We study how people walk, and we need an unpowered ankle exoskeleton: a brace for one lower leg that takes over part of the calf muscle's work. It stores energy while the foot is flat and the shank rolls forward, and returns it at push-off. In swing the foot must move freely. There is no motor, battery or electronics.

We build the braces for our own trials, about 40 a year, each fitted to a cast of one wearer. Trials are indoors, mostly on a treadmill, with sweat and now and then some stairs. Cost matters moderately: a middle-priced research tool.

The first wearer weighs 75 kg. His ankle axis lies 78 mm over the floor, his ankle is 76 mm across the bones, and his calf is 105 mm wide and 125 mm deep at 400 mm height. The foot part goes into a shoe whose heel counter is 82 mm wide inside, up to 25 mm over the sole.

Our workshop has machining, sheet metal, welding, printing and small-batch moulding and casting. Trade suppliers do coatings, heat treatment, springs, textiles and laminates.

| Need | Goal | Limit |
|---|---|---|
| Mass, one leg | 500 g | 650 g |
| Mean ankle stiffness, from the start of help to 12° toes up | 180 N m/rad | at least 75 |
| Drag in swing, up to a level foot | none | 0.5 N m |
| Ankle movement left open | | 25° toes up to 40° toes down |
| Help begins (middle setting) | level | 3° toes down |
| Shift of that point by hand tools | | 1.5° each way |
| Life in level walking | | 5 million strides |
| Stairs, to 25° toes up | | no lasting damage |
| Top of brace over floor | | 510 mm |
| Reach behind ankle axis | | 135 mm |
| Width over the ankle | | 125 mm |

The designer's answer:

**1. Put the spring behind the heel, not at the ankle**

Spring and lock could sit on the ankle axis, but the lock would then hold the whole ankle moment, some 44 N m at 25° toes up. A tension spring behind the heel works on a long arm, and a small drum on the calf can lock its cord.

The 135 mm limit caps the arm. I anchor the spring 103 mm behind the axis, so the lever's nose ends at 118 mm. With the ankle level, the cord's arm is 101 mm. Half that arm would need four times the spring rate and twice the force for the same stiffness.

**2. Lock the cord only in stance**

A cord of fixed length is simpler. If it went taut at 2.4° toes down, a level foot in swing would stretch the spring by 4.3 mm: 53 N, or 5.4 N m against a limit of 0.5. So the cord runs to a drum with a ratchet, and the ankle's own movement switches the pawl.

From level to 49° toes down, which is 9° past the limit, the cord shortens by 91 mm. On a 16 mm radius that is 325°, a single layer. For the same travel a 14 mm radius would need 371° and a second layer. At 560 N, just over the worst pull worked out below, the drum holds 560 × 0.016 = 9 N m.

One tooth of 24 is 15°, 4.2 mm of cord, or 2.4° of ankle. Only two teeth can lock, at level and at 2.4° toes down. The next four gaps are left uncut, because each further tooth would add 4.2 mm of stretch, about 52 N.

Two screws in a timing disc work the pawl. The outer one tips it on just before the first tooth arrives; the inner one throws it off at 12° toes down. A sprung plunger holds it either way. A spiral spring winds in the slack.

**3. Choose a softer spring than the goal**

The spring has 3.1 mm wire on a 14.8 mm mean diameter and about 23.3 working turns: 81,500 × 3.1⁴ / (8 × 14.8³ × 23.3) = 12.5 N/mm. On the 101 mm arm that is about 128 N m/rad.

| Case, frames taken as rigid | Stretch | Pull | Stress in the body |
|---|---|---|---|
| 12° toes up | 24.6 mm | 306 N | 515 MPa |
| 25° toes up | 44.1 mm | 550 N | 924 MPa |

At 180 N m/rad the worst pull would be about 770 N. The wire's mass would grow from about 65 to 90 g at equal stress, and the foot shell's rims would go from an estimated 28 MPa to 39, where the nylon breaks from 42. So I drew the softer spring, which misses the stiffness goal.

The spring is preset beyond its full stretch, since 924 MPa is at the edge of what this wire bears without set. Its hooks reach about 1240 MPa in bending, so the stairs and life tests must cover them. Nothing limits the stretch: a hard stop would put the wearer's whole moment into the frames.

**4. Print what follows the body, cut what carries bending**

Carbon laminate would be lighter, but each wearer needs new moulds and hand work. Sintered PA12 comes straight from the cast data, so cuff and foot shell are printed. The long slender members are aluminium.

- **Foot shell:** its wall grows from about 1.5 mm under the arch to over 5 mm in the rims, where the ankle moment bends it. Below 26 mm it is at most 79 mm wide at the heel, for the shoe; above that it flares to the ankle bones.
- **Heel lever:** a 7075-T6 strip, 3 mm thick and 18 mm deep at the root. Each arm takes 280 N at full stretch. On the section through the rear dowel's hole that is 19 N m / 135 mm³ = 141 MPa. Twist brings it to an estimated 218 MPa, against a yield of 500.
- **Struts:** 6061-T6, 21 × 3 mm. Half the ankle moment, 22 N m, on the section through a 13 mm window (168 mm³) gives 131 MPa. With compression and the outward lean I estimate 190, against a yield of 240.
- **Calf band:** 7 mm deep, with two 1.1 mm skins on ribs, because the cord's pull twists it.

**5. Close the spring's force through metal at the ankle**

If the lever were screwed to nylon, its screws would creep loose. A milled 7075-T6 plate is let into each side of the shell and carries both the pivot and the lever. Two pressed sleeves a side dowel the lever, so its screws take no shear. The heel of the shell hangs on the plate by a strap of its own wall, not by the glue.

Each strut turns in a plain bush on a 6 mm sleeve. At about 290 N a side the bush bears 290 / (6 × 4) = 12 MPa. The plates stand 85 mm apart; 2 mm pads leave 81 mm for the ankle bones.

**6. Stack the drum from simple discs**

Flange, cord pulley, timing disc and ratchet are clamped by four M2.5 screws. The screws share 9 N m at 256 N each, 76 MPa in shear. One stands 1 mm further in, so the stack fits one way only. The drum runs in two flanged ball bearings. The pawl only rocks, and is loaded standing still, so it gets plain bushes.

Ratchet and pawl are hardened 420 stainless; the tooth takes 9 N m / 13 mm = 690 N. The other clutch discs and plates are 6061-T6.

**7. Make the cord's length adjustable**

The spring hangs on an M4 eye screw in a swinging barrel, so the cord cannot bend the screw. It adjusts 3 mm each way, 1.7° of ankle. The timing screws move in 15° steps of the drum. The 2 mm aramid cord holds 4 kN and has a spliced eye at each end, with no knot. There are no other cables.

**Making, at 40 a year**

- Cuff and foot shell: sintered without tooling, with layers running round the calf and along the foot.
- Struts and lever: laser cut and formed, then milled on the long edges to remove the heated metal.
- Hinge plates, anchor block, clutch plates, cover, ratchet and pawl: milled. In each clutch plate, the seats for bearing, bush and posts are cut in one set-up.
- Sleeves, posts, shafts, plunger holder, barrel, eye screw, thimble and the other drum discs: turned, then milled or drilled where needed.
- Main spring: wire formed, stress relieved, zinc-flake coated, preset.
- Bought: bearings, bushes, washers, screws, nuts, pins, plunger, spiral spring and cord. Pads are cut from foam, and the clutch's backing plate from aluminium sheet.

**Assembly and service**

1. Lay the cord's eye in the pulley, stack the drum on its shaft and fit the timing screws.
2. Close drum, pawl and plunger holder between the plates; set the plunger; fit the spiral spring and cover.
3. Screw the clutch to the cuff; bond and screw in the struts, then glue on the calf pads.
4. Fit the anchor to the lever. Bond the hinge plates into the shell, hold the lever to them, press its sleeves in from inside and screw it on.
5. Set the shank frame over the foot frame, press in the pivot sleeves, add washers and screws, then the ankle pads.
6. Hook on spring and cord. Set cord length and timing on the wearer.

The timing screws are reached under the spring cover. The main spring unhooks by hand.

**Check**

| Target | Verdict |
|---|---|
| Mass | Goal missed: about 575 g by estimate; within the limit if all that is still to come (the spring's restraint, the cord's release, a larger bearing and the stop's buffer) adds less than 75 g |
| Stiffness | Goal missed. Frames and cord give an estimated 0.026 mm/N, so the pull at 12° is 231 N and the mean is 85 N m/rad; limit to be tested |
| Swing drag | Goal missed: 60 N mm / 16 mm × 0.101 m = 0.38 N m; tripping the pawl adds a short peak; to be tested |
| Ankle movement | Met: open to 25° up, cord taut to 49° down |
| Start of help | Within the limit: between level and 2.4° toes down |
| Shift | Met: 1.7° each way |
| 5 million strides | To be tested; the shell's fatigue margin is small, and its rims must be thickened if a sample cracks |
| Stairs | To be tested: pull a sample to 25° with the eye screw 3 mm shorter (47.1 mm of stretch) and measure the spring for set |
| Height, reach, width | Met: 458, 118 and 110 mm |
| Wearer and shoe | Met: 81 mm at the ankle, 107 mm between calf pads, about 130 mm deep inside the cuff, 79 mm in the heel counter |
| Sweat | To be tested |
| Broken spring | Missed: its ends can whip the calf |
| Cost | Not costed; quotes for 40 a year are needed before release |

Whether the missed goals for mass, stiffness and drag will do, the buyer has yet to say.

Weak spots still open:

- The spring must be unhooked for a deep crouch; I have to ask the buyer if the trials allow that.
- The drum's outer bearing sees an estimated 420 N at full stretch, close to its static rating, so a larger one must go in.
- An unhooked cord that is let go strikes the drum's stop with an estimated 1300 N, so it must be led back by hand until the stop has a buffer.

**Crouching with the spring still hooked**

Whoever forgets to unhook the spring can overstretch it, and at 25° it already stores 550 N × 44.1 mm / 2 = 12 J, enough for a broken end to whip the calf. Before any brace goes on a leg, the spring needs a restraint that holds both ends if it breaks but stays slack in the deepest crouch, and a sample brace must bear a pull that far. The slack has an upper bound: with anchor, ankle and drum in one line the spring is stretched by 88 mm, or 91 mm with the eye screw set 3 mm shorter, and no ankle angle takes it further. Even with the frames' give, 88 mm means 88 / 0.106 = 830 N and about 1390 MPa: the spring would set and the drum's outer bearing be overloaded. So the cord needs a release that opens above the pull on stairs without letting its ends fly, which isn't drawn yet. Still to be worked out is how the restraint grips both ends yet lets the spring be unhooked by hand, and how it lasts 5 million strides beside the moving coils. Then springs must be broken in it on a bench. The model still lacks this restraint.

design.py (build123d, millimetres) builds the pieces and their assembly, and ends with product, the parts list, where each made piece names the folder of its shop programs. Its other words: bodies: what moves as one, the first standing still; joins: how the copies of a body hold; joints: a tree, each at 0 in the pose drawn; holds_by: the pair that keeps a setting, or hand, or load; flexible: thin and springy; stops: copies that meet at the end of a range; followers: pushed along until they touch; springs: their two ends; cables: drawn only; order: each copy with the way it comes from, and how far; show: about six seconds of the product at work; stands: false if it is held, hung or bolted down; pushed: stays until it is moved on; in_place: wound, tied or threaded where it sits; yearly: how many are made in a year; spec: the ratings, loads, sizes and flows of such a product; turn: leaves its place by turning. Part 1 of 2:

FILE: design.py
"""Unpowered ankle exoskeleton: a shank frame and a foot frame hinged at the ankle, a tension spring
behind the heel, and a ratchet clutch on the calf that holds the spring's cord during stance."""
import bisect
import functools
import math

from build123d import *


def sin(angle):
    return math.sin(math.radians(angle))


def cos(angle):
    return math.cos(math.radians(angle))


def polar(radius, angle, centre=(0, 0)):
    return (centre[0] + radius * cos(angle), centre[1] + radius * sin(angle))


UP = (Align.CENTER, Align.CENTER, Align.MIN)
DOWN = (Align.CENTER, Align.CENTER, Align.MAX)
FLIP = Rot(180, 0, 0)
CLEAR = {2.5: 2.7, 3: 3.4, 4: 4.5}  # clearance hole for each thread
SINK = {2.5: 5.7, 3: 7.2}  # countersink for ISO 10642
SUNK = {d: (across - 2.24 * d) / 2 for d, across in SINK.items()}  # how far such a head lies under the face
CORE = {2: 1.6, 2.5: 2.05, 3: 2.5, 4: 3.3}  # tap drill
LEAD = 0.3  # lead-in of shafts and seats

# ---- Ankle. x points to the heel, y across the leg, z up
ANKLE_Z = 78
TOES_UP, TOES_DOWN = 25, 49  # on stairs, and with the foot pointed; walking takes 12 and 24
FOLDED = (-115, 87.5)  # off the leg, where the struts meet the lever
HINGE_Y = 47.5  # outer face of the hinge plates' bosses; the plates leave 85 between them for the ankle bones
BUSH_BORE, BUSH_D, BUSH_FLANGE_D, BUSH_FLANGE_T = 6, 8, 12, 1
THRUST_BORE, THRUST_D, THRUST_T, SIDE_PLAY = 6.4, 12, 1, 0.1  # under the pivot screw's head
PIVOT_FLANGE = (9.4, 0.8)  # ISO 7380-2 M4
# Tapped sleeves are pressed through the hinge plates from inside. The struts turn on two, and four dowel the lever, so that no screw takes shear
FIT_D, FIT_PRESS, FIT_FLANGE, FIT_FLANGE_PLAY = 6, 6.02, (8, 0.8), 0.2
PIVOT_D, PIVOT_L, DOWEL_D, DOWEL_L = 5.97, 5.2, 5.98, 2.7  # what stands out of the plate

SHELL_TOP, SHELL_ANKLE_WALL = 100, 1.4
SHELL_FLARE = (26, 56)  # the heel seat is 77 wide, to go into the shoe's counter; between these heights it widens to the ankle bones
# The wall follows the ankle's moment: it is thickest along the rims of the forefoot, which are pressed, and where the heel hangs in it
SHELL_GIRTHS = (0, 22, 40, 58, 76, 100)  # round a section from the middle of the sole; the last is the ankle's
SHELL_ROWS = [  # x, half width, flare, height of the sole, height of the rounded part, fullness; the wall at each girth
    (-190, 46, 0, 5, 30, 3.2, (1.3, 1.4, 1.4, 1.4, 1.4)),
    (-175, 47.8, 0, 3, 30, 3.2, (1.4, 1.7, 1.5, 1.4, 1.4)),
    (-160, 49, 0, 1.5, 30, 3.2, (1.5, 2.5, 2.2, 1.6, 1.6)),
    (-144, 49.8, 0, 0.3, 30, 3.3, (1.6, 3.3, 3.2, 2.1, 2.1)),
    (-128, 50, 0, -0.1, 30, 3.4, (1.6, 3.3, 3.7, 2.8, 2.6)),
    (-110, 49.3, 0, 1.5, 30, 3.2, (1.6, 2.1, 3.5, 3.7, 3.7)),
    (-94, 48, 0, 4.5, 31, 2.9, (1.5, 1.6, 2.9, 4.4, 4.7)),
    (-78, 46, 0.5, 8.5, 30, 2.7, (1.5, 1.6, 2.5, 4.9, 5.5)),
    (-62, 43.5, 2.3, 11, 29, 2.5, (1.5, 1.6, 2.2, 4.1, 4.8)),
    (-46, 41.5, 4.2, 10, 28, 2.4, (1.5, 1.6, 2, 2.7, 3)),
    (-30, 40, 5.7, 7, 28, 2.4, (1.5, 1.6, 2, 2.3, 2)),
    (-15, 39.5, 6.2, 3.7, 28, 2.45, (1.6, 1.7, 2, 2.2, 2)),
    (0, 39, 6.7, 1.2, 28, 2.5, (1.8, 1.8, 2, 2.2, 2.3)),
    (18, 38.5, 7.3, -0.2, 28, 2.6, (2.7, 2.7, 3.4, 3.7, 4.1)),
    (35, 36, 8.3, 3.5, 28, 2.5, (4.6, 4.8, 5.8, 6, 6.4)),
    (52, 26.5, 8.5, 16, 28, 2.3, (5.5, 6, 6.5, 6.5, 6.5))]
RIM_Y = 52  # the trim line is given on each side at this distance; at the lever it stands back, to leave a strap behind the hinge plate
RIM_LEFT = [(-163, -4), (-160, 17), (-147, 29), (-126, 36), (-100, 40), (-79, 46), (-65, 57), (-54, 70), (-41, 80),
            (-24, 82), (-6, 86), (12, 84), (24, 76), (31, 63), (32, 46), (35, 29), (44, 15), (52, 7)]
RIM_RIGHT = [(-186, -4), (-183, 6), (-168, 16), (-148, 28), (-120, 40), (-93, 43), (-71, 48), (-59, 59), (-46, 73),
             (-29, 84), (-10, 89), (5, 86), (18, 76), (31.5, 61), (30, 44), (30, 27), (37, 13), (46, 5)]
BOND, HINGE_RIM = 0.15, 1.8  # glue line, and the raised seat round the hinge plates
# The heel hangs on each hinge plate by that strap, not by the glue. It is thickened on the inside, and on the outside under the lever
STRAP_Y, STRAP_TAPER, STRAP_LEAN = 41.3, 11, 3  # its inner face at the rear screw, and the angles at which that runs out forward and upward
STRAP_OUTER, STRAP_PLAY = (16, 14), 0.3

# A flat U that slopes down to the back. Its lower edge, which is pulled, runs straight from end to end
LEVER_T, LEVER_H, LEVER_END_R, LEVER_TILT = 3, 15, 4, 11
LEVER_TOP, LEVER_FRONT, LEVER_Z = -11, -10, -18.5  # from the ankle axis
LEVER_SCREWS = [(x, LEVER_Z) for x in (-3, 9, 21)]
LEVER_DOWELS = LEVER_SCREWS[::2]
LEVER_UNDER, LEVER_REACH = 5.5, 119.5  # from the front screw to the lower edge, and along it to the middle of the nose's wall
LEVER_KNEE, LEVER_TAPER, LEVER_BLENDS = 25, 58, (30, 100)  # the root is 18 deep for the life of aluminium, and runs out so far along the arm
LEVER_SWEEP, LEVER_SWEEP_R, LEVER_FLAT = 12, 100, 4  # the nose is full, so that the strip doesn't twist and tilt the hinges
LEVER_Y = HINGE_Y + LEVER_T / 2
LEVER_NOSE_R = (LEVER_Y - LEVER_SWEEP_R * (1 - cos(LEVER_SWEEP)) - LEVER_FLAT * sin(LEVER_SWEEP)) / cos(LEVER_SWEEP)
NOSE_X = LEVER_REACH - LEVER_NOSE_R
SWEEP_X = NOSE_X - (LEVER_SWEEP_R - LEVER_NOSE_R) * sin(LEVER_SWEEP) - LEVER_FLAT * cos(LEVER_SWEEP)

# ---- Hinge plate, from the ankle axis. It lies inside the shell
# A rib ties the pivot's boss to the lever's seat, and the web reaches forward to the foot of the shell's rim
HINGE_T, HINGE_WEB, HINGE_BOSS_D, HINGE_BAR_W, HINGE_LEAD, HINGE_BLEND = 5, 1.5, 11, 10, 0.5, 4.5
HINGE_CORNERS = [(3, 8.5, 5.6), (-24, -1, 20), (-56, -26, 4), (19, -26, 12), (30, -19, 5.2)]
HINGE_KEYS, HINGE_KEY_D = [(-30, -17), (-16, -10)], 9
ANKLE_PAD_T = 2

# ---- Spring anchor. The eye screw sets the cord's length by 3 mm each way, and swings with the spring on a barrel in the lever's nose
BARREL_X = LEVER_NOSE_R - 12  # from the centre of the nose
EYE_RISE, EYE_D, EYE_BORE, EYE_W, EYE_L, EYE_THREAD = 24, 10, 4, 4.2, 31.5, 14  # the first over the barrel
EYE_ROUND = 2  # the bore is rounded, so that no edge bears on the hook
BARREL_SEAT, BARREL_D, BARREL_L, BARREL_FLAT = 7, 6.92, 16, 2.7  # the lock nut bears on the flat
BLOCK_R, BLOCK_W, BLOCK_FRONT, BLOCK_LOW, BLOCK_TOP = LEVER_NOSE_R - LEVER_T / 2, 22, 5.5, -5, 6  # the last three from the barrel
BLOCK_SCREWS, BLOCK_TAP, BLOCK_CORE = (-10, 10), 6.2, 9
FORK_W, FORK_BACK, NUT_ROOM_W, NUT_ROOM_BACK, NUT_ROOM_TOP = 4.6, 5, 11.5, 0.5, 0.5  # room for the shank to swing, and for a socket on the nut

STRUT_FRONT, STRUT_BACK, STRUT_T, STRUT_TOP, STRUT_END_R = -8, 13, 3, 358, 5
STRUT_SPLAY, STRUT_KNEE, STRUT_BEND_R = 2.5, 92, 16
STRUT_MID, STRUT_Y = (STRUT_FRONT + STRUT_BACK) / 2, HINGE_Y + SIDE_PLAY + BUSH_FLANGE_T
STRUT_SCREWS = [(0, 290), (0, 350)]
STRUT_TAPER = 225  # from this height it narrows to the ankle
STRUT_FOOT = [(-6.5, -10, 6), (9, -10, 9), (12, 22, 20)]  # rounded and tapered to swing clear of the lever
STRUT_WINDOWS = [(STRUT_MID, high, across) for high, across in ((305, 11), (320, 13), (336, 13))]  # between cuff and pad
CLINCH_HOLE, CLINCH_D, CLINCH_H = 5.4, 7.9, 2
PAD_T, SIDE_PAD_L, PAD_HOLE = 5, 76, 8.5

SHIN_WALL, CUFF_COVER, CUFF_FULL = 1, 2.7, 2.2
CUFF_ROWS = [  # z, shin, calf; and the depth of the calf band
    (290, -45, 55, 7), (320, -51, 60, 7), (355, -57, 66.5, 7), (385, -62, 72, 7), (408, -67.5, 73, 7), (435, -76.5, 69.5, 6), (468, -87, 59, 1.6)]
# The cord's pull twists the calf band, so it has two skins on hoop ribs. Its cells open at both ends, into the struts' channels and the backing plate's pocket
BAND_SKIN, BAND_RIB, BAND_RIBS, BAND_BLEND = 1.1, 1.2, (371.5, 392, 415, 446), (66, 114)  # heights of the ribs; between which angles from the back the band thins to the shin plate
CUFF_RIM = [[(-90, 437), (-62, 441), (-28, 447), (-10, 450), (9, 450)], [(9, 450), (27, 455), (50, 456), (80, 453)]]
SCREW_FLAT = STRUT_T + CUFF_COVER - 0.5  # from a strut's inner face
SLEEVE_D, SLEEVE_BORE, SLEEVE_L, SLEEVE_PLAY, SLEEVE_FLANGE = 7.5, 4.3, SCREW_FLAT - STRUT_T, 0.2, (9, 0.5)  # takes the screw's clamp off the nylon
CUFF_RIM_LEAN = 2  # the outer side is trimmed lower, to clear the head of the fibula
CUFF_HEM_Z, CUFF_HEM_R = 369, 10
CUFF_SHIN = [(STRUT_BACK, 324), (-4, 316), (-28, 310), (-90, 297)]
CHANNEL_PLAY, RAIL = 0.2, (1.5, 5)  # a strut is bonded into its channel; width of the rails beside it, at their top and foot

# ---- Clutch. Seen from behind: X right, Y up, Z out from the inner plate's inner face, origin on the drum's axis
CLUTCH_X, CLUTCH_Z = 82.5, 392
CORD_D, CORD_R = 2, 16
GAP, INNER_T, OUTER_T = 14, 3, 3
PLATE_R, PLATE_BLEND = 24.5, 5
PLATE_CORNERS = [(0, -58.5, 5), (11, -22.5, 6), (38.5, -22.5, 8), (33, 9, 14), (10, 31, 10), (0, 47.5, 5), (-20, 13, 0), (-12, -19.5, 0)]
GUARD_R, GUARD_T, GUARD_ARC = 23.55, 1.3, (70, 220)  # shrouds the drum and keeps the cord on it: from that angle, so far round
INNER_GUARD_H, OUTER_GUARD_H = 10.3, 3.4  # each plate has a part of it
POSTS, POST_D, POST_SEAT, POST_TAP = [(-5, 30.5), (5, 30.5), (0, -41.5)], 5, 1, 6.8
POST_L, POST_PLAY, POST_EDGE = GAP + 2 * POST_SEAT, 0.04, 0.4
PLATE_WINDOWS = [(0, -31.5, 9), (0, 38, 4)]  # x, y, across
INNER_WINDOWS = [(*polar(15.5, angle), 11) for angle in (42, 125, 180, 235)] + [(11.5, -7.5, 9)]
OUTER_WINDOWS = [(*polar(13.5, angle), 9) for angle in (0, 125, 170, 238, 315)] + [(24.5, 7, 9)]  # under the cover and beside it
ACCESS_ANGLE, ACCESS_W = 48, 4  # with the cover off, the timing pins are moved through this slot
MOUNTS = [(x, y) for x in (3, 19) for y in (-16, 17)]
MOUNT_D, MOUNT_H, MOUNT_SEAT = 6.5, 3.5, 1
SPIGOT_D, MOUNT_PLAY = 4.8, 0.3  # through the saddle, so that the screws clamp metal on metal
SADDLE, SADDLE_T, BACKING, BACKING_T, BACKING_R, BACKING_WINDOW = (26, 43), 2.5, (23, 40), 1.5, 4, (25, 13)
SADDLE_R, SADDLE_SLOPE = 5, 16  # its flanks run into the band at 45 degrees
BEARING_BORE, BEARING_D, BEARING_W, BEARING_FLANGE_D, BEARING_FLANGE_T = 5, 13, 4, 15, 1  # F695
BEARING_SEAT, JOURNAL_D, BEARING_RECESS = BEARING_D - 0.01, BEARING_BORE + 0.005, BEARING_FLANGE_D + 0.2  # N7 and k5
JOURNAL_SLIP = BEARING_BORE - 0.01  # g6: the outer plate comes off with its bearings
END_PLAY = 0.15

# ---- Drum: back flange, cord pulley, timing disc and ratchet in one stack
DRUM_D, DRUM_Z = 45, 0.8
FLANGE_T, FLANGE_WEB, FLANGE_HUB_R, FLANGE_BLEND = 3.5, 1, 11.5, 3.5
GROOVE_W, CHEEK_D, CHEEK_T, CHEEK_LIP = 2.4, 38, 1.4, 0.4  # the cheek covers the inner ring of timing holes, and flares as the cord leans back to the lever
PULLEY_T, DISC_T, RATCHET_T = GROOVE_W + CHEEK_T, 2.4, 3
PULLEY_Z = DRUM_Z + FLANGE_T
DISC_Z = PULLEY_Z + PULLEY_T
RATCHET_Z = DISC_Z + DISC_T
PULLEY_D, CORD_Z = 2 * CORD_R - CORD_D, PULLEY_Z + GROOVE_W / 2
SEAT_D, SEAT_PRESS, SEAT_SLIP, COLLAR_D, SHAFT_BORE = 6, 6.03, 5.98, 7, 3
STACK_R, STACK_KEY_R, DRUM_BORE_TO = 9, 8, 16  # one screw stands further in, so that the stack goes together in one way only
STACK_SCREWS = [polar(STACK_KEY_R if angle == 180 else STACK_R, angle) for angle in range(0, 360, 90)]
RATCHET_WINDOWS, RATCHET_WINDOW_D = [polar(8.2, angle) for angle in range(45, 360, 90)], 5.5
PULLEY_WINDOWS = RATCHET_WINDOWS[2:]  # those clear of the cord go through the whole stack
LEAD_AT, BOLLARD_AT = STACK_SCREWS[:2]  # the cord turns inward round one screw's boss, and its eye lies round the next
LEAD_R, BOLLARD_D, POCKET_R, HORN_R = PULLEY_D / 2 - STACK_R, 6, 5.2, 1
TEETH, TOOTH_TIP_R, TOOTH_ROOT_R, TOOTH_LAND, GULLET_R = 24, 15, 12.6, 1.5, 0.55  # milled, not wire-eroded
TOOTH_PITCH = 360 / TEETH
DRUM_ANGLE = 26  # where the locked tooth stands
# The pawl can lock on this tooth and the next. The four gaps that pass it before it is thrown off are left uncut,
# so that it slides back to the second tooth, and the spring is never stretched from further down
LOCKS, UNCUT = 2, 4
GAPS = range(1 - LOCKS, TEETH + 1 - LOCKS - UNCUT)
PIN_D, PIN_L, TIMING_THREAD, TIMING_SLOT = 2, 5, 2.3, (0.25, 0.8)  # the timing pins are screws, ISO 2342 M2
OUTER_RING, INNER_RING = (20.7, 2.8), (16.5, -2.5)  # radius, and angle of the first of 24 tapped holes; the outer pin stands clear of the locked pawl, however the disc lies on its screws
ENGAGE_HOLE, RELEASE_HOLE = -1, -6  # the pawl is thrown off at 12 degrees toes down
DRUM_TRAVEL = 326  # keeps the cord taut from level to 49 degrees toes down, in one layer; a rib of the back flange then meets a lug of the inner plate
LUG_R, LUG_ANGLE, LUG_D, LUG_H, RIB_L = 16.5, 5, 4, 2.6, 19
LUG_AT = polar(LUG_R, LUG_ANGLE)
RIB_ANGLE = LUG_ANGLE - math.degrees(math.asin(LUG_D / LUG_R)) - DRUM_TRAVEL - DRUM_ANGLE

# ---- Pawl and detent, on the far side of the drum
PAWL_AT, PAWL_T, PAWL_Z, PAWL_HUB_R = polar(27.5, -15), 2.7, 10.9, 5
# It only rocks, and takes its load standing still, so it turns in two of the ankle's plain bushes; the outer one is let into its plate, and has a boss behind it
PAWL_BUSH_SUNK, PAWL_BOSS_D, PAWL_SHAFT_BORE = 0.75, 11, 4
BUSH_RECESS = BUSH_FLANGE_D + 0.2
PAWL_LIFT, PAWL_SNAP = 15, 9  # the teeth lift it 5.6 degrees; past 9 the detent throws it clear
PAWL_NOSE = [(18.2, -10, 12), (15.1, -0.3, 1.2), (12.85, -0.3, 0.6), (15.4, -14.5, 5)]  # radius and angle from the locked tooth, rounding
RIDGE_FLANK, RIDGE_R, DETENT_ANGLE, DETENT_Z = 34, 0.2, -60, 11.8  # ridge and teeth are greased
DETENT_PRELOAD = 0.25  # set in the closed clutch: the plunger is screwed in until it touches the engaged pawl, and half a turn more
HOLDER_D, HOLDER_TANG, HOLDER_TANG_L, HOLDER_PLAY = 6, (5.5, 2.5), 2.8, 0.1
HOLDER_AT = polar(11, DETENT_ANGLE, PAWL_AT)
PLUNGER_D, PLUNGER_L, PLUNGER_NOSE, PLUNGER_STROKE, PLUNGER_SLOT = 3, 12, 1, 1, (0.4, 0.5)
STOP_PIN_ALONG, STOP_PIN_D, STOP_PIN_SEAT, STOP_PIN_L = 8.5, 2.5, 2.48, 16

# ---- Return spring: a clock spring on the drum's shaft, under the round cover
# Wound a turn and three quarters at the locked tooth, it gives 60 N mm at 970 MPa there, 44 N mm at toe-off, and 29 N mm at the drum's stop
STRIP_T, STRIP_W, SPIRAL_R, SPIRAL_PITCH, SPIRAL_HALVES = 0.35, 3, 2.7, 1.45, 15
SPIRAL_Z, SPIRAL_PLAY = GAP + BEARING_W + 0.2, 0.15
SLIT_W, SLIT_Z, TAB_T = 1, SPIRAL_Z - SPIRAL_PLAY, 0.96  # both ends of the strip are hemmed, and lie in slits
STUD_R, STUD_D, STUD_TOP = 16.2, 5, SPIRAL_Z + STRIP_W + 2 * SPIRAL_PLAY  # three studs centre the cover: two take its screws, one the spring's end
PILLARS, SPIRAL_END = [polar(STUD_R, angle) for angle in (90, 270)], DRUM_ANGLE + 180
STUDS = [*PILLARS, polar(STUD_R, SPIRAL_END)]
COVER_D, COVER_TOP, COVER_WALL, COVER_EDGE, COVER_DISH = 40, 23.5, 1.2, 0.8, (26, 1)

# It takes the cord's whole travel from the last locking tooth: for life in level walking, and without set to 25 degrees toes up.
WIRE_D, COIL_R, COIL_PITCH, COIL_TURNS = 3.1, 7.4, 3.5, 22
END_R = HOOK_R = 4.65  # the tightest bend of this wire, EN 10270-1: half a turn at each end draws in to it, and the wire rises and is hooked on it
SPRING_TRAVEL, CORD_PULL = 44.5, 560  # at full stretch on stairs, mm and N
SPRING_PRELOAD = 0.17  # fitted less free length: the return spring keeps the cord taut
HOOK_RISE, HOOK_WRAP = 72, 90  # how steeply the wire leaves the coil, and how far a hook goes on past its crown

# ---- The cord has a spliced eye at each end: round the pulley's bollard, and round a thimble on the spring's hook
THIMBLE_D, THIMBLE_ROOT, THIMBLE_BORE, THIMBLE_W, THIMBLE_SINK = 9, 6.4, 4, 3.4, 1
LOOP_R, SPLICE_R = (THIMBLE_ROOT + CORD_D) / 2, (BOLLARD_D + CORD_D) / 2 + 0.03
SPLICE_TOP = LOOP_R + 4


def rounded(corners):
    """A polygon of (x, y, radius) corners, counter-clockwise."""
    with BuildSketch() as sketch:
        Polygon(*[corner[:2] for corner in corners], align=None)
        for x, y, radius in corners:
            if radius:
                fillet(sketch.vertices().sort_by_distance((x, y, 0))[0], radius)
    return sketch.sketch


def turned(profile):
    """The half section of a turned piece, from (diameter, z) points."""
    with BuildSketch(Plane.XZ) as sketch:
        Polygon(*[(d / 2, z) for d, z in profile], align=None)
    return sketch.sketch


def led_in_hole(d, depth=None):
    Hole(d / 2, depth)
    Cone(d / 2, d / 2 + LEAD, LEAD, align=DOWN, mode=Mode.SUBTRACT)


def side_plane(side, y):
    """A plane through the ankle axis's end that looks outward; side is -1 on the left and 1 on the right."""
    return Plane((0, side * y, ANKLE_Z), x_dir=(-side, 0, 0), z_dir=(0, side, 0))


def handed(points, side):
    return [(-side * x, y) for x, y in points]


SPLAY = Pos(0, STRUT_KNEE) * Rot(STRUT_SPLAY, 0, 0) * Pos(0, -STRUT_KNEE)
LEVER = Pos(LEVER_SCREWS[0][0], 0, LEVER_Z) * Rot(0, LEVER_TILT, 0) * Pos(0, 0, -LEVER_UNDER)  # from the ankle axis; its X runs along the lower edge
CLUTCH = Plane((CLUTCH_X, -CORD_R, CLUTCH_Z), x_dir=(0, 1, 0), z_dir=(1, 0, 0))
MOUNT_MID = tuple(sum(values) / len(MOUNTS) for values in zip(*MOUNTS))
SADDLE_Z = -INNER_T - MOUNT_H


def strut_plane(side, out=0):
    """The inner face of a strut above its knee."""
    return Plane(side_plane(side, STRUT_Y).location * SPLAY * Pos(0, 0, out))


# ---------------------------------------------------------------- foot frame

def shell_skin(x, half, flare, sole, high, full):
    """Half a section, from the middle of the sole up."""
    low, top = SHELL_FLARE
    bilge = [(half * sin(a) ** (2 / full), sole + high * (1 - cos(a) ** (2 / full))) for a in (0, 5, 15, 29, 45, 62, 78)]
    side = [(half, sole + high + (top - sole - high) * k / 3) for k in range(3)] + [(half, top + (SHELL_TOP - top) * f) for f in (0, 0.17, 0.4, 0.68, 1)]
    return [Vector(x, y + flare * sin(90 * min(max((z - low) / (top - low), 0), 1)) ** 2, z) for y, z in bilge + side]


def shell_lining(skins, row):
    """The same points, one wall further in."""
    skin, before, after = skins[row], skins[max(row - 1, 0)], skins[min(row + 1, len(skins) - 1)]
    walls, girth = [*SHELL_ROWS[row][-1], SHELL_ANKLE_WALL], 0
    points = []
    for k, point in enumerate(skin):
        girth += (point - skin[max(k - 1, 0)]).length
        span = min(bisect.bisect(SHELL_GIRTHS, girth), len(walls) - 1)
        share = min((girth - SHELL_GIRTHS[span - 1]) / (SHELL_GIRTHS[span] - SHELL_GIRTHS[span - 1]), 1)
        across = skin[min(k + 1, len(skin) - 1)] - skin[k - 1] if k else Vector(0, 1, 0)
        normal = (after[k] - before[k]).cross(across).normalized()
        points.append(point + Vector(0, normal.Y, normal.Z) * (walls[span - 1] + (walls[span] - walls[span - 1]) * share) / (1 - normal.X ** 2))
    return [*points[:-1], Vector(points[-1].X, points[-1].Y, SHELL_TOP + 1)]


def shell_body(halves):
    sections = []
    for half in halves:
        right = [(point.Y, point.Z) for point in half]
        points = [(-y, z) for y, z in right[:0:-1]] + right
        with BuildSketch(Plane.YZ.offset(half[0].X)) as section:
            with BuildLine():
                add(Edge.make_spline(points, parameters=list(range(len(points)))))
                Line(points[-1], points[0])
            make_face()
        sections.append(section.sketch)
    with BuildPart() as body:
        loft(sections)
    return body.part


def trim_line(points, y):
    with BuildSketch(Plane.XZ.offset(-y)) as profile:
        with BuildLine():
            Spline(*points)
            Polyline(points[-1], (points[-1][0], -10), (points[0][0], -10), points[0])
        make_face()
    return profile.sketch


def hinge_web(side=-1, grow=0):
    web = rounded(HINGE_CORNERS)
    web = offset(web, grow, mode=Mode.PRIVATE) if grow else web
    return web if side < 0 else Sketch([-face for face in web.mirror(Plane.YZ).faces()])


def hinge_bosses(side=-1, grow=0):
    first, middle, last = handed(LEVER_SCREWS, side)
    with BuildSketch() as sketch:
        Circle(HINGE_BOSS_D / 2 + grow)
        Rectangle(HINGE_BOSS_D + 2 * grow, -LEVER_Z, align=(Align.CENTER, Align.MAX))
        with Locations(middle):
            SlotCenterToCenter(math.dist(first, last), HINGE_BAR_W + 2 * grow)
        fillet([v for v in sketch.vertices() if LEVER_Z < v.Y < -1 and abs(abs(v.X) - HINGE_BOSS_D / 2 - grow) < 0.01], HINGE_BLEND - grow)
    return sketch.sketch


def make_foot_shell():
    skins = [shell_skin(*row[:-1]) for row in SHELL_ROWS]
    outside, inside = shell_body(skins), shell_body([shell_lining(skins, row) for row in range(len(skins))])
    with BuildPart() as trim:
        loft([trim_line(RIM_LEFT, -RIM_Y), trim_line(RIM_RIGHT, RIM_Y)], ruled=True)
    rear = LEVER_SCREWS[-1][0]
    with BuildPart() as room:
        add(inside)
        for side in (-1, 1):  # raised seats round the hinge plates, and the straps' inner faces
            extrude(side_plane(side, HINGE_Y - HINGE_T + HINGE_WEB / 2) * hinge_web(side, HINGE_RIM), HINGE_T, dir=(0, side, 0), mode=Mode.SUBTRACT)
            split(bisect_by=Plane((rear, side * STRAP_Y, ANKLE_Z + LEVER_Z), z_dir=(-sin(STRAP_TAPER), -side * cos(STRAP_TAPER), sin(STRAP_LEAN))))
    with BuildPart() as shell:
        add(outside)
        add(room.part, mode=Mode.SUBTRACT)
        for side in (-1, 1):
            with BuildSketch(side_plane(side, HINGE_Y - STRAP_PLAY)):
                with Locations((-side * (rear + HINGE_BAR_W / 2), LEVER_Z)):
                    Rectangle(*STRAP_OUTER)
            extrude(amount=HINGE_WEB - HINGE_T)
            floor = side_plane(side, HINGE_Y - HINGE_T + HINGE_WEB + BOND)
            extrude(floor * hinge_web(side, BOND), HINGE_T, dir=(0, -side, 0), mode=Mode.SUBTRACT)
            extrude(floor * hinge_bosses(side, BOND), HINGE_T, both=True, mode=Mode.SUBTRACT)
        add(trim.part, mode=Mode.INTERSECT)
        split(bisect_by=Plane.XY)  # heel and ball stand flat
    return shell.part


def hinge_plate(side):
    with BuildPart() as plate:
        extrude(hinge_web(side), HINGE_WEB, dir=(0, 0, 1))
        extrude(hinge_bosses(side), HINGE_T)
        chamfer(plate.edges().group_by(Axis.Z)[-1], HINGE_LEAD)  # leads strut and lever in
        with Locations(*[Pos(*at) * FLIP for at in [(0, 0), *handed(LEVER_DOWELS, side)]]):
            Hole((FIT_FLANGE[0] + FIT_FLANGE_PLAY) / 2, FIT_FLANGE[1])
            with Locations((0, 0, -FIT_FLANGE[1])):
                led_in_hole(FIT_D)
        with Locations(handed(LEVER_SCREWS, side)[1]):
            Hole(4 / 2)
        with Locations(*handed(HINGE_KEYS, side)):
            Hole(HINGE_KEY_D / 2)
    return plate.part


def make_hinge_plate_left():
    return hinge_plate(-1)


def make_hinge_plate_right():
    return hinge_plate(1)


def on_lever(x, z):
    """A place that is given from the ankle axis, along the lever's lower edge and up from it."""
    point = (LEVER.inverse() * Pos(x, 0, z)).position
    return point.X, point.Z


def lever_edges():
    """The corners of an arm's lower and upper edge, from its front end."""
    front, (knee_r, taper_r) = on_lever(LEVER_FRONT, LEVER_TOP), LEVER_BLENDS
    return [(front[0], 0, LEVER_END_R)], [(*front, LEVER_END_R), (*on_lever(LEVER_KNEE, LEVER_TOP), knee_r), (LEVER_TAPER, LEVER_H, taper_r)]


def lever_side():
    lower, upper = lever_edges()
    return rounded([*lower, (LEVER_REACH + LEVER_T, 0, 0), (LEVER_REACH + LEVER_T, LEVER_H, 0), *upper[::-1]])


def lever_middle():
    """The middle of the strip, seen square to the lower edge."""
    with BuildLine() as line:
        arm = Line((2 * LEVER_FRONT, LEVER_Y), (SWEEP_X, LEVER_Y))
        sweep_ = JernArc(arm @ 1, arm % 1, LEVER_SWEEP_R, -LEVER_SWEEP)
        flat = PolarLine(sweep_ @ 1, LEVER_FLAT, -LEVER_SWEEP)
        mirror(about=Plane.XZ)
        JernArc(flat @ 1, flat % 1, LEVER_NOSE_R, 2 * LEVER_SWEEP - 180)
    return line.wire()


def make_heel_lever():
    """Built on its lower edge."""
    side, middle = lever_side(), lever_middle()
    with BuildPart() as lever:
        with BuildSketch():
            make_face(middle.offset_2d(LEVER_T / 2).edges())
        extrude(amount=2 * LEVER_H, dir=(0, 0, 1))
        with BuildSketch(Plane.XZ):
            add(side)
            with Locations(*[on_lever(*at) for at in LEVER_DOWELS]):
                Circle(FIT_D / 2, mode=Mode.SUBTRACT)
            with Locations(on_lever(*LEVER_SCREWS[1])):
                Circle(CLEAR[4] / 2, mode=Mode.SUBTRACT)
        extrude(amount=LEVER_Y + LEVER_T, both=True, mode=Mode.INTERSECT)
        with Locations(*[nose_plane(angle).location for angle in BLOCK_SCREWS]):
            CounterSinkHole(CLEAR[3] / 2, SINK[3] / 2, LEVER_T + 1, 90)
    return lever.part


def nose_plane(angle):
    """The outside of the lever's nose at that angle from the middle."""
    return Plane((*polar(LEVER_NOSE_R + LEVER_T / 2, angle, (NOSE_X, 0)), LEVER_H / 2), z_dir=(cos(angle), sin(angle), 0))


def block_outline():
    front, half = BARREL_X - BLOCK_FRONT, BLOCK_W / 2
    plan = rounded([(front, -half, 2), (BLOCK_R + 1, -half, 0), (BLOCK_R + 1, half, 0), (front, half, 2)])
    with BuildSketch() as sketch:
        add(plan)
        Circle(BLOCK_R, mode=Mode.INTERSECT)
    return sketch.sketch


def block_slot(wide, back=0):
    """Open to the front; its round end is centred so far behind the barrel."""
    with BuildSketch() as sketch:
        with Locations((BARREL_X + back - BLOCK_FRONT, 0)):
            SlotCenterToCenter(2 * BLOCK_FRONT, wide)
    return sketch.sketch


def make_anchor_block():
    with BuildPart() as block:
        extrude(Pos(0, 0, BLOCK_LOW) * block_outline(), BLOCK_TOP - BLOCK_LOW, dir=(0, 0, 1))
        extrude(block_slot(FORK_W, FORK_BACK), BLOCK_TOP, both=True, mode=Mode.SUBTRACT)
        extrude(Pos(0, 0, NUT_ROOM_TOP) * block_slot(NUT_ROOM_W, NUT_ROOM_BACK), BLOCK_LOW - NUT_ROOM_TOP, mode=Mode.SUBTRACT)
        with Locations(Location((BARREL_X, -BLOCK_W / 2, 0), (90, 0, 0))):
            led_in_hole(BARREL_SEAT)
        with Locations(*[Plane((*polar(BLOCK_R, a), 0), z_dir=(cos(a), sin(a), 0)).location for a in BLOCK_SCREWS]):
            Hole(3 / 2, BLOCK_TAP)
            Hole(CORE[3] / 2, BLOCK_CORE)
    return block.part


def make_anchor_barrel():
    """Along X, with the flat on top."""
    with BuildPart() as barrel:
        Cylinder(BARREL_D / 2, BARREL_L, rotation=(0, 90, 0))
        chamfer(barrel.edges().filter_by(GeomType.CIRCLE), LEAD)
        split(bisect_by=Plane.XY.offset(BARREL_FLAT), keep=Keep.BOTTOM)
        Hole(4 / 2)
    return barrel.part


def make_eye_screw():
    """The shank points to -X; the bore lies along Z."""
    with BuildPart() as screw:
        Sphere(EYE_D / 2, rotation=(0, 90, 0))
        Box(2 * EYE_D, 2 * EYE_D, EYE_W, mode=Mode.INTERSECT)
        with Locations((-EYE_L, 0, 0)):
            Cylinder(4 / 2, EYE_L, align=UP, rotation=(0, 90, 0))
        chamfer(screw.edges().sort_by(Axis.X)[0], 0.5)
        Hole(EYE_BORE / 2)
        fillet([edge for edge in screw.edges().filter_by(GeomType.CIRCLE) if abs(edge.radius - EYE_BORE / 2) < 0.01 and abs(edge.arc_center.Z) > 1], EYE_ROUND)
    return screw.part


def fit_profile(across, long):
    """The outside of a tapped sleeve, from the hinge plate's inner face to the end that stands so far out of it."""
    (flange_d, flange_t), end = FIT_FLANGE, HINGE_T + long
    return [(flange_d, 0), (flange_d, flange_t), (FIT_PRESS, flange_t), (FIT_PRESS, HINGE_T - 3 * LEAD), (across, HINGE_T - LEAD), (across, end - LEAD), (across - 2 * LEAD, end)]


def tapped_sleeve(across, long):
    with BuildPart() as sleeve:
        revolve(turned([(4, 0), *fit_profile(across, long), (4, HINGE_T + long)]), Axis.Z)
    return sleeve.part


def make_pivot_sleeve():
    return tapped_sleeve(PIVOT_D, PIVOT_L)


def make_lever_sleeve():
    return tapped_sleeve(DOWEL_D, DOWEL_L)


def make_ankle_pad():
    with BuildPart() as pad:
        extrude(hinge_web(), ANKLE_PAD_T, dir=(0, 0, 1))
    return pad.part


# ---------------------------------------------------------------- shank frame

def strut_outline(top=STRUT_TOP):
    return rounded([*STRUT_FOOT, (STRUT_BACK, STRUT_TAPER, 0), (STRUT_BACK, top, STRUT_END_R), (STRUT_FRONT, top, STRUT_END_R), (STRUT_FRONT, STRUT_TAPER, 0)])


@functools.cache
def make_strut_left():
    knee, low = (STRUT_KNEE, 0), 2 * STRUT_FOOT[0][1]
    top, outer_knee = polar(STRUT_TOP - STRUT_KNEE, STRUT_SPLAY, knee), polar(STRUT_T / cos(STRUT_SPLAY / 2), 90 + STRUT_SPLAY / 2, knee)
    edge = rounded([(low, 0, 0), (*knee, STRUT_BEND_R + STRUT_T), (*top, 0), (*polar(STRUT_T, 90 + STRUT_SPLAY, top), 0), (*outer_knee, STRUT_BEND_R), (low, STRUT_T, 0)])
    with BuildPart() as strut:
        extrude(Plane.YZ.offset(STRUT_FRONT) * edge, STRUT_BACK - STRUT_FRONT, dir=(1, 0, 0))
        fillet(strut.edges().filter_by(Axis(SPLAY)).sort_by(Axis.Y)[-2:], STRUT_END_R)
        extrude(strut_outline(STRUT_TOP + 2 * STRUT_END_R), STRUT_KNEE, both=True, mode=Mode.INTERSECT)
        with BuildSketch(Plane(SPLAY)):
            with Locations(*STRUT_SCREWS):
                Circle(CLINCH_HOLE / 2)
            for x, y, across in STRUT_WINDOWS:
                with Locations((x, y)):
                    Circle(across / 2)
        extrude(amount=STRUT_T, mode=Mode.SUBTRACT)
        with Locations(FLIP):
            led_in_hole(BUSH_D, STRUT_T)
    return strut.part


def make_strut_right():
    left = make_strut_left()
    with BuildPart() as strut:
        mirror(left, Plane.YZ)
    return strut.part


def cuff_body(walls, more=0):
    """So many walls, and so many millimetres more, inside the skin."""
    sections, (thick, thin) = [], BAND_BLEND
    for z, shin, calf, band in CUFF_ROWS:
        side = STRUT_Y + STRUT_T + (z - ANKLE_Z - STRUT_KNEE) * sin(STRUT_SPLAY) + CUFF_COVER
        points = []
        for angle in range(0, 360, 15):
            reach = calf - STRUT_MID if cos(angle) > 0 else STRUT_MID - shin
            share = min(max((thin - min(angle, 360 - angle)) / (thin - thick), 0), 1)
            wall = walls * (SHIN_WALL + (band - SHIN_WALL) * sin(90 * share) ** 2) + more
            full = (abs(cos(angle)) ** CUFF_FULL + abs(sin(angle)) ** CUFF_FULL) ** (-1 / CUFF_FULL)
            points.append((STRUT_MID + (reach - wall) * full * cos(angle), (side - wall) * full * sin(angle)))
        with BuildSketch(Plane.XY.offset(z)) as section:
            with BuildLine():
                add(Edge.make_spline(points, periodic=True, parameters=list(range(len(points) + 1))))
            make_face()
        sections.append(section.sketch)
    with BuildPart() as body:
        loft(sections)
    return body.part


def band_cells():
    outer, inner = cuff_body(0, BAND_SKIN), cuff_body(1, -BAND_SKIN)
    with BuildPart() as cells:
        with BuildSketch(Plane.XZ):
            for low, high in zip(BAND_RIBS, BAND_RIBS[1:]):
                with Locations((STRUT_BACK - 1, low + BAND_RIB / 2)):
                    Rectangle(CLUTCH_X, high - low - BAND_RIB, align=(Align.MIN, Align.MIN))
        extrude(amount=80, both=True)
        add(outer, mode=Mode.INTERSECT)
        add(inner, mode=Mode.SUBTRACT)
    return cells.part


def make_cuff():
    outside, inside, wide = cuff_body(0), cuff_body(1), STRUT_BACK - STRUT_FRONT + 2 * CHANNEL_PLAY
    low, high, (front, _), (back, _) = CUFF_ROWS[0][0] - 5, CUFF_ROWS[-1][0] + 10, CUFF_RIM[0][0], CUFF_RIM[1][-1]
    with BuildPart() as rails:
        for side in (-1, 1):
            with BuildSketch(Plane(strut_plane(side).location * Pos(-side * STRUT_MID, STRUT_TOP + 2) * Rot(90, 0, 0))):
                Polygon(*[(way * (wide / 2 + RAIL[k]), k * (STRUT_T + CUFF_COVER)) for way, k in ((-1, 0), (1, 0), (1, 1), (-1, 1))], align=None)
            extrude(amount=STRUT_TOP + ANKLE_Z - low)
    cells = band_cells()
    with BuildPart() as saddle:  # carries the clutch
        for down in (0, SADDLE_SLOPE):
            with BuildSketch(CLUTCH.offset(SADDLE_Z + MOUNT_SEAT - down)):
                with Locations(MOUNT_MID):
                    RectangleRounded(*[size + 2 * down for size in SADDLE], SADDLE_R + down)
        loft(ruled=True)
    with BuildPart() as cuff:
        add(outside)
        add(saddle.part)
        add(inside - rails.part, mode=Mode.SUBTRACT)
        with BuildSketch(Plane.XZ) as below:  # below the calf band and the shin plate
            with BuildLine():
                Spline(*CUFF_SHIN)
                Polyline(CUFF_SHIN[-1], (front, low), (back, low), (back, CUFF_HEM_Z), (STRUT_BACK, CUFF_HEM_Z), CUFF_SHIN[0])
            make_face()
            fillet(below.vertices().sort_by_distance((STRUT_BACK, CUFF_HEM_Z, 0))[0], CUFF_HEM_R)
        extrude(amount=80, both=True, mode=Mode.SUBTRACT)
        with BuildSketch(Plane.XZ):  # above the rim
            with BuildLine():
                for points in CUFF_RIM:
                    Spline(*points)
                Polyline(CUFF_RIM[1][-1], (back, high), (front, high), CUFF_RIM[0][0])
            make_face()
        extrude(amount=80, both=True, dir=(0, cos(CUFF_RIM_LEAN), sin(CUFF_RIM_LEAN)), mode=Mode.SUBTRACT)
        for side in (-1, 1):
            with BuildSketch(strut_plane(side, -STRUT_T)):  # the strut's channel
                with Locations((-side * STRUT_MID, STRUT_TOP + CHANNEL_PLAY)):
                    RectangleRounded(wide, STRUT_TOP, STRUT_END_R, align=(Align.CENTER, Align.MAX))
            extrude(amount=2 * STRUT_T + BOND, mode=Mode.SUBTRACT)
            with BuildSketch(strut_plane(side, SCREW_FLAT)):  # flats for the sleeves' flanges
                with Locations(*handed(STRUT_SCREWS, side)):
                    Circle(SLEEVE_FLANGE[0] / 2 + SLEEVE_PLAY)
            extrude(amount=2, mode=Mode.SUBTRACT)
            with Locations(strut_plane(side, STRUT_T + CUFF_COVER)), Locations(*handed(STRUT_SCREWS, side)):
                Hole((SLEEVE_D + SLEEVE_PLAY) / 2, CUFF_COVER + 1)
        add(cells, mode=Mode.SUBTRACT)
        with BuildSketch(CLUTCH.offset(SADDLE_Z - SADDLE_T)):
            with Locations(MOUNT_MID):
                RectangleRounded(BACKING[0] + 0.6, BACKING[1] + 0.6, BACKING_R)
        extrude(amount=-12, mode=Mode.SUBTRACT)
        with Locations(CLUTCH.offset(SADDLE_Z + MOUNT_SEAT)), Locations(*MOUNTS):
            CounterBoreHole((SPIGOT_D + MOUNT_PLAY) / 2, (MOUNT_D + MOUNT_PLAY) / 2, MOUNT_SEAT, SADDLE_T + MOUNT_SEAT + 1)
    return cuff.part


def make_cuff_sleeve():
    with BuildPart() as sleeve:
        Cylinder(SLEEVE_D / 2, SLEEVE_L, align=UP)
        chamfer(sleeve.edges().sort_by(Axis.Z)[0], SLEEVE_PLAY)
        with Locations((0, 0, SLEEVE_L)):
            Cylinder(SLEEVE_FLANGE[0] / 2, SLEEVE_FLANGE[1], align=UP)
        Hole(SLEEVE_BORE / 2)
    return sleeve.part


def make_backing_plate():
    with BuildPart() as plate:
        with BuildSketch():
            RectangleRounded(*BACKING, BACKING_R)
            SlotOverall(*BACKING_WINDOW, rotation=90, mode=Mode.SUBTRACT)
            with Locations(*[(x - MOUNT_MID[0], y - MOUNT_MID[1]) for x, y in MOUNTS]):
                Circle(CLEAR[3] / 2, mode=Mode.SUBTRACT)
        extrude(amount=BACKING_T)
    return plate.part


def make_side_pad():
    with BuildPart() as pad:
        with BuildSketch():
            with Locations((STRUT_MID, (STRUT_SCREWS[0][1] + STRUT_SCREWS[1][1]) / 2)):
                RectangleRounded(STRUT_BACK - STRUT_FRONT, SIDE_PAD_L, STRUT_END_R)
            with Locations(*STRUT_SCREWS):
                Circle(PAD_HOLE / 2, mode=Mode.SUBTRACT)
        extrude(amount=PAD_T)
    return pad.part


# ---------------------------------------------------------------- clutch

def tangent_point(point, radius, way):
    """Where a line from the point touches a circle about the origin."""
    reach, angle = math.hypot(*point), math.degrees(math.atan2(point[1], point[0]))
    return polar(radius, angle + way * math.degrees(math.acos(radius / reach)))


def pawl_corners():
    """The nose about the pawl's pivot, as it lies when engaged."""
    points = [polar(radius, DRUM_ANGLE + angle) for radius, angle, _ in PAWL_NOSE]
    return [(x - PAWL_AT[0], y - PAWL_AT[1], corner[2]) for (x, y), corner in zip(points, PAWL_NOSE)]

def pawl_outline():
    nose, ridge = pawl_corners(), DETENT_ANGLE + PAWL_SNAP
    claw = rounded([(0, 0, 0), (*tangent_point(nose[0][:2], PAWL_HUB_R, -1), 0), *nose, (*tangent_point(nose[-1][:2], PAWL_HUB_R, 1), 0)])
    tail = rounded([(0, 0, 0), (*polar(PAWL_HUB_R, ridge - RIDGE_FLANK), 0), (*polar(PAWL_HUB_R / cos(RIDGE_FLANK), ridge), RIDGE_R), (*polar(PAWL_HUB_R, ridge + RIDGE_FLANK), 0)])
    with BuildSketch() as sketch:
        Circle(PAWL_HUB_R)
        add([claw, tail])
    return sketch.sketch


def stop_pin_place():
    """The pin touches the pawl's back when the pawl is lifted."""
    back = tangent_point(pawl_corners()[0][:2], PAWL_HUB_R, -1)
    normal = math.degrees(math.atan2(back[1], back[0])) - PAWL_LIFT
    return polar(STOP_PIN_ALONG, normal + 90, polar(PAWL_HUB_R + STOP_PIN_D / 2, normal, PAWL_AT))


STOP_PIN_AT = stop_pin_place()
NOSE_ROUND = 0.42 * PLUNGER_NOSE
RAMP = RIDGE_FLANK - PAWL_SNAP
PLUNGER_REACH = (PAWL_HUB_R + NOSE_ROUND + (PLUNGER_NOSE / 2 - NOSE_ROUND) * sin(RAMP)) / cos(RAMP) - NOSE_ROUND  # of its tip from the pivot, with the pawl engaged


def plate_outline():
    lobes = rounded(PLATE_CORNERS)
    with BuildSketch() as sketch:
        add(lobes)
        Circle(PLATE_R)
        fillet([v for v in sketch.vertices() if v.X < 0 and abs(v.Y) > 1 and abs(math.hypot(v.X, v.Y) - PLATE_R) < 0.01], PLATE_BLEND)
    return sketch.sketch


def holder_slot():
    with BuildSketch() as sketch:
        with Locations(HOLDER_AT):
            SlotOverall(*[size + HOLDER_PLAY for size in HOLDER_TANG], rotation=DETENT_ANGLE + 90)
    return sketch.sketch


def plate_sketch(holes):
    outline, slot = plate_outline(), holder_slot()
    with BuildSketch() as sketch:
        add(outline)
        add(slot, mode=Mode.SUBTRACT)
        for x, y, across in holes:
            with Locations((x, y)):
                Circle(across / 2, mode=Mode.SUBTRACT)
    return sketch.sketch


def guard_outline():
    with BuildSketch() as sketch:
        with BuildLine(mode=Mode.PRIVATE) as middle:
            CenterArc((0, 0), GUARD_R, *GUARD_ARC)
        SlotArc(middle.wire(), GUARD_T)
    return sketch.sketch


def seats_in_plate(turn):
    """For the drum's bearing and the posts; turn makes Z point out of the plate's inner face."""
    with Locations(turn):
        Hole(BEARING_RECESS / 2, BEARING_FLANGE_T)
        with Locations((0, 0, -BEARING_FLANGE_T)):
            led_in_hole(BEARING_SEAT, INNER_T)
    with Locations(*POSTS), Locations(turn):
        led_in_hole(POST_D, POST_SEAT)


def make_inner_plate():
    with BuildPart() as plate:
        extrude(plate_sketch([*PLATE_WINDOWS, *INNER_WINDOWS]), -INNER_T)
        extrude(guard_outline(), INNER_GUARD_H, dir=(0, 0, 1))
        with Locations(LUG_AT):
            Cylinder(LUG_D / 2, LUG_H, align=UP)
        with Locations(*[(x, y, -INNER_T) for x, y in MOUNTS]):
            Cylinder(MOUNT_D / 2, MOUNT_H, align=DOWN)
            Cylinder(SPIGOT_D / 2, MOUNT_H + SADDLE_T, align=DOWN)
        with Locations(*MOUNTS):
            Hole(3 / 2)
        with Locations(STOP_PIN_AT):
            led_in_hole(STOP_PIN_SEAT)
        with Locations(PAWL_AT):
            led_in_hole(BUSH_D)
        seats_in_plate(Location())
        with Locations(*[Location((x, y, -INNER_T), (180, 0, 0)) for x, y in POSTS]):
            CounterSinkHole(CLEAR[2.5] / 2, SINK[2.5] / 2, INNER_T, 90)
    return plate.part


def radial_slot(inner, outer, angle, wide):
    with BuildSketch() as sketch:
        with Locations(polar((inner + outer) / 2, angle)):
            SlotCenterToCenter(outer - inner, wide, rotation=angle)
    return sketch.sketch


def access_slot():
    return radial_slot(INNER_RING[0], OUTER_RING[0], ACCESS_ANGLE, ACCESS_W)


def make_outer_plate():
    """Built on its inner face."""
    with BuildPart() as plate:
        extrude(plate_sketch([*PLATE_WINDOWS, *OUTER_WINDOWS]), OUTER_T)
        extrude(access_slot(), OUTER_T, mode=Mode.SUBTRACT)
        extrude(guard_outline(), OUTER_GUARD_H, dir=(0, 0, -1))
        with Locations(*STUDS):
            Cylinder(STUD_D / 2, STUD_TOP - GAP, align=UP)
        with Locations(*PILLARS):
            Hole(2.5 / 2)
        with Locations(Pos(*STUDS[-1], SLIT_Z - GAP) * Rot(0, 0, SPIRAL_END)):
            Box(2 * STUD_D, SLIT_W, 2 * STRIP_W, align=UP, mode=Mode.SUBTRACT)
        with Locations((*PAWL_AT, OUTER_T)):
            Cylinder(PAWL_BOSS_D / 2, PAWL_BUSH_SUNK, align=UP)
        with Locations(Pos(*PAWL_AT) * FLIP):
            Hole(BUSH_RECESS / 2, PAWL_BUSH_SUNK)
            with Locations((0, 0, -PAWL_BUSH_SUNK)):
                led_in_hole(BUSH_D)
        seats_in_plate(FLIP)
        with Locations(*[(x, y, OUTER_T) for x, y in POSTS]):
            CounterSinkHole(CLEAR[2.5] / 2, SINK[2.5] / 2, OUTER_T, 90)
    return plate.part


COVER_Z = GAP + OUTER_T + 0.1  # it is screwed down on the studs, and its rim stays clear of the plate


def make_spring_cover():
    """Built on its rim."""
    top, floor, (dish_d, dish) = COVER_TOP - COVER_Z, STUD_TOP - COVER_Z, COVER_DISH
    with BuildPart() as cover:
        Cylinder(COVER_D / 2, top, align=UP)
        chamfer(cover.edges().sort_by(Axis.Z)[-1], COVER_EDGE)
        with Locations(FLIP):
            led_in_hole(COVER_D - 2 * COVER_WALL, floor)
            Hole(dish_d / 2, floor + dish)
        with Locations(*[(x, y, top) for x, y in PILLARS]):
            CounterSinkHole(CLEAR[2.5] / 2, SINK[2.5] / 2, top - floor, 90)
    return cover.part


def make_post():
    with BuildPart() as post:
        Cylinder((POST_D - POST_PLAY) / 2, POST_L, align=UP)
        chamfer(post.edges().filter_by(GeomType.CIRCLE), POST_EDGE)
        Hole(CORE[2.5] / 2)
        with Locations(FLIP, Pos(0, 0, POST_L)):
            Hole(2.5 / 2, POST_TAP)
    return post.part


def shaft_profile(low, steps):
    """From its inner end, in (diameter, up to z) steps; the first and the last are journals."""
    (first, _), (last, high) = steps[0], steps[-1]
    starts = [low + LEAD, *[to for _, to in steps]]
    corners = [corner for (across, to), start in zip(steps, starts) for corner in ((across, start), (across, to))]
    return [(0, low), (first - 2 * LEAD, low), *corners[:-1], (last, high - LEAD), (last - 2 * LEAD, high), (0, high)]


DRUM_SHAFT = shaft_profile(-BEARING_W, [(JOURNAL_D, 0), (COLLAR_D, DRUM_Z), (SEAT_PRESS, PULLEY_Z), (SEAT_SLIP, GAP - END_PLAY), (JOURNAL_SLIP, STUD_TOP - SPIRAL_PLAY)])
PAWL_SHAFT = shaft_profile(-INNER_T, [(PIVOT_D, BUSH_FLANGE_T), (COLLAR_D, PAWL_Z), (SEAT_PRESS, PAWL_Z + PAWL_T), (PIVOT_D, GAP + OUTER_T + PAWL_BUSH_SUNK)])


def make_drum_shaft():
    with BuildPart() as shaft:
        revolve(turned(DRUM_SHAFT), Axis.Z)
        with Locations(Pos(0, 0, -BEARING_W) * FLIP):
            Hole(SHAFT_BORE / 2, BEARING_W + DRUM_BORE_TO)
        with Locations((0, 0, SLIT_Z)):
            Box(SEAT_D, SLIT_W, 2 * STRIP_W, align=UP, mode=Mode.SUBTRACT)
    return shaft.part


def make_pawl_shaft():
    with BuildPart() as shaft:
        revolve(turned(PAWL_SHAFT), Axis.Z)
        Hole(PAWL_SHAFT_BORE / 2)
    return shaft.part


def flange_hub():
    """With the rib that ends the drum's travel."""
    rib = radial_slot(0, RIB_L - LUG_D / 2, RIB_ANGLE, LUG_D)
    with BuildSketch() as sketch:
        Circle(FLANGE_HUB_R)
        add(rib)
        fillet(sketch.vertices().sort_by_distance((*polar(FLANGE_HUB_R, RIB_ANGLE), 0))[:2], FLANGE_BLEND)
    return sketch.sketch


def make_back_flange():
    with BuildPart() as flange:
        extrude(flange_hub(), FLANGE_T, dir=(0, 0, 1))
        with Locations((0, 0, FLANGE_T)):
            Cylinder(DRUM_D / 2, FLANGE_WEB, align=DOWN)
        with Locations(FLIP):
            led_in_hole(SEAT_D)
        with Locations(*STACK_SCREWS):
            Hole(2.5 / 2)
        with Locations(*PULLEY_WINDOWS):
            Hole(RATCHET_WINDOW_D / 2)
    return flange.part


def bearing_of(point, centre=(0, 0)):
    return math.degrees(math.atan2(point[1] - centre[1], point[0] - centre[0])) % 360


def toward_bollard(reach):
    """Where a line leaves a circle about the lead boss to touch one about the bollard; reach is the sum of their radii."""
    return bearing_of(BOLLARD_AT, LEAD_AT) - math.degrees(math.acos(reach / math.dist(LEAD_AT, BOLLARD_AT)))


def pulley_core():
    """What the cord lies on: the rim, the lead boss, the pocket round the bollard, and a rounded horn back to the rim."""
    start, wall, horn_at = bearing_of(LEAD_AT), toward_bollard(LEAD_R + POCKET_R), PULLEY_D / 2 - HORN_R
    end = bearing_of(BOLLARD_AT) - math.degrees(math.acos((horn_at ** 2 + STACK_R ** 2 - (POCKET_R + HORN_R) ** 2) / (2 * horn_at * STACK_R)))
    horn = polar(horn_at, end)
    mouth = bearing_of(horn, BOLLARD_AT)
    with BuildSketch() as sketch:
        with BuildLine():
            lead = CenterArc(LEAD_AT, LEAD_R, start, wall - start)
            pocket = CenterArc(BOLLARD_AT, POCKET_R, mouth, wall + 180 - mouth)
            Line(lead @ 1, pocket @ 1)
            CenterArc(horn, HORN_R, mouth + 180, end + 180 - mouth)
            CenterArc((0, 0), PULLEY_D / 2, end, start + 360 - end)
        make_face()
    return sketch.sketch


CHEEK = [(2 * CORD_R, GROOVE_W), (CHEEK_D, PULLEY_T - CHEEK_LIP), (CHEEK_D, PULLEY_T)]


def make_cord_pulley():
    with BuildPart() as pulley:
        revolve(turned([(0, GROOVE_W), *CHEEK, (0, PULLEY_T)]), Axis.Z)
        extrude(pulley_core(), GROOVE_W, dir=(0, 0, 1))
        with Locations(BOLLARD_AT):
            Cylinder(BOLLARD_D / 2, GROOVE_W, align=UP)
        with Locations(FLIP):
            led_in_hole(SEAT_D)
        with Locations(*STACK_SCREWS):
            Hole(CLEAR[2.5] / 2)
        with Locations(*PULLEY_WINDOWS):
            Hole(RATCHET_WINDOW_D / 2)
    return pulley.part


def make_timing_disc():
    with BuildPart() as disc:
        Cylinder(DRUM_D / 2, DISC_T, align=UP)
        chamfer(disc.edges().filter_by(GeomType.CIRCLE).sort_by(Axis.Z)[0], LEAD)
        with Locations(FLIP):
            led_in_hole(SEAT_D)
        with Locations(*STACK_SCREWS):
            Hole(CLEAR[2.5] / 2)
        with Locations(*RATCHET_WINDOWS):
            Hole(RATCHET_WINDOW_D / 2)
        for radius, first in (OUTER_RING, INNER_RING):
            with PolarLocations(radius, TEETH, first):
                Hole(PIN_D / 2)
    return disc.part


def ratchet_outline():
    """The tips' circle, less the gaps."""
    over = polar(TOOTH_TIP_R + 1, (TOOTH_LAND - TOOTH_PITCH) / 2)
    gap = rounded([(TOOTH_ROOT_R, 0, GULLET_R), (*polar(TOOTH_TIP_R, TOOTH_LAND - TOOTH_PITCH), 0), (*over, 0), (TOOTH_TIP_R + 1, 0, 0)])
    with BuildSketch() as sketch:
        Circle(TOOTH_TIP_R)
        with Locations(*[Rot(0, 0, tooth * TOOTH_PITCH) for tooth in GAPS]):
            add(gap, mode=Mode.SUBTRACT)
    return sketch.sketch


def make_ratchet():
    with BuildPart() as ratchet:
        extrude(ratchet_outline(), RATCHET_T)
        with Locations(FLIP):
            led_in_hole(SEAT_D)
        with Locations(*[(x, y, RATCHET_T) for x, y in STACK_SCREWS]):
            CounterSinkHole(CLEAR[2.5] / 2, SINK[2.5] / 2, RATCHET_T, 90)
        with Locations(*RATCHET_WINDOWS):
            Hole(RATCHET_WINDOW_D / 2)
    return ratchet.part


def make_pawl():
    with BuildPart() as pawl:
        extrude(pawl_outline(), PAWL_T)
        with Locations(FLIP):
            led_in_hole(SEAT_D)
    return pawl.part


def holder_tang():
    with BuildSketch() as sketch:
        SlotOverall(*HOLDER_TANG, rotation=90)
    return sketch.sketch


def make_detent_holder():
    with BuildPart() as holder:
        with Locations((0, 0, HOLDER_PLAY / 2)):
            Cylinder(HOLDER_D / 2, GAP - HOLDER_PLAY, align=UP)
        extrude(Pos(0, 0, -HOLDER_TANG_L) * holder_tang(), GAP + 2 * HOLDER_TANG_L)
        ends = holder.edges().group_by(Axis.Z)
        chamfer(ends[0] + ends[-1], POST_EDGE)
        with Locations(Location((0, 0, DETENT_Z), (0, 90, 0))):
            Hole(PLUNGER_D / 2)
    return holder.part


# ---------------------------------------------------------------- main spring

def hook_sizes():
    """The bend out of the coil, the leg and its lean, and the angle round the coil that a hook takes up."""
    bend = math.degrees(math.acos(-cos(HOOK_RISE) / (1 - cos(HOOK_RISE))))
    x, y = END_R * (1 - cos(HOOK_RISE) * (1 - cos(bend))), END_R * sin(bend)
    lean = math.degrees(math.acos(sin(HOOK_RISE) * sin(bend)))
    return bend, (math.hypot(x, y) - HOOK_R * cos(lean)) / sin(lean), lean, math.degrees(math.atan2(y, x))


HOOK_BEND, HOOK_LEG, HOOK_LEAN, HOOK_ROUND = hook_sizes()
HOOK_REACH = END_R * sin(HOOK_RISE) * (1 - cos(HOOK_BEND)) - HOOK_R * sin(HOOK_LEAN) + HOOK_LEG * cos(HOOK_LEAN)  # end coil's end to hook's centre
REDUCED_R = (COIL_R + END_R) / 2
COIL_ANGLE = 360 * COIL_TURNS + 270 - 2 * HOOK_ROUND  # between the reduced ends; the hooks stand crosswise
COIL_L = COIL_PITCH * COIL_ANGLE / 360
SPRING_L = COIL_L + COIL_PITCH + 2 * HOOK_REACH  # between the hooks' centres
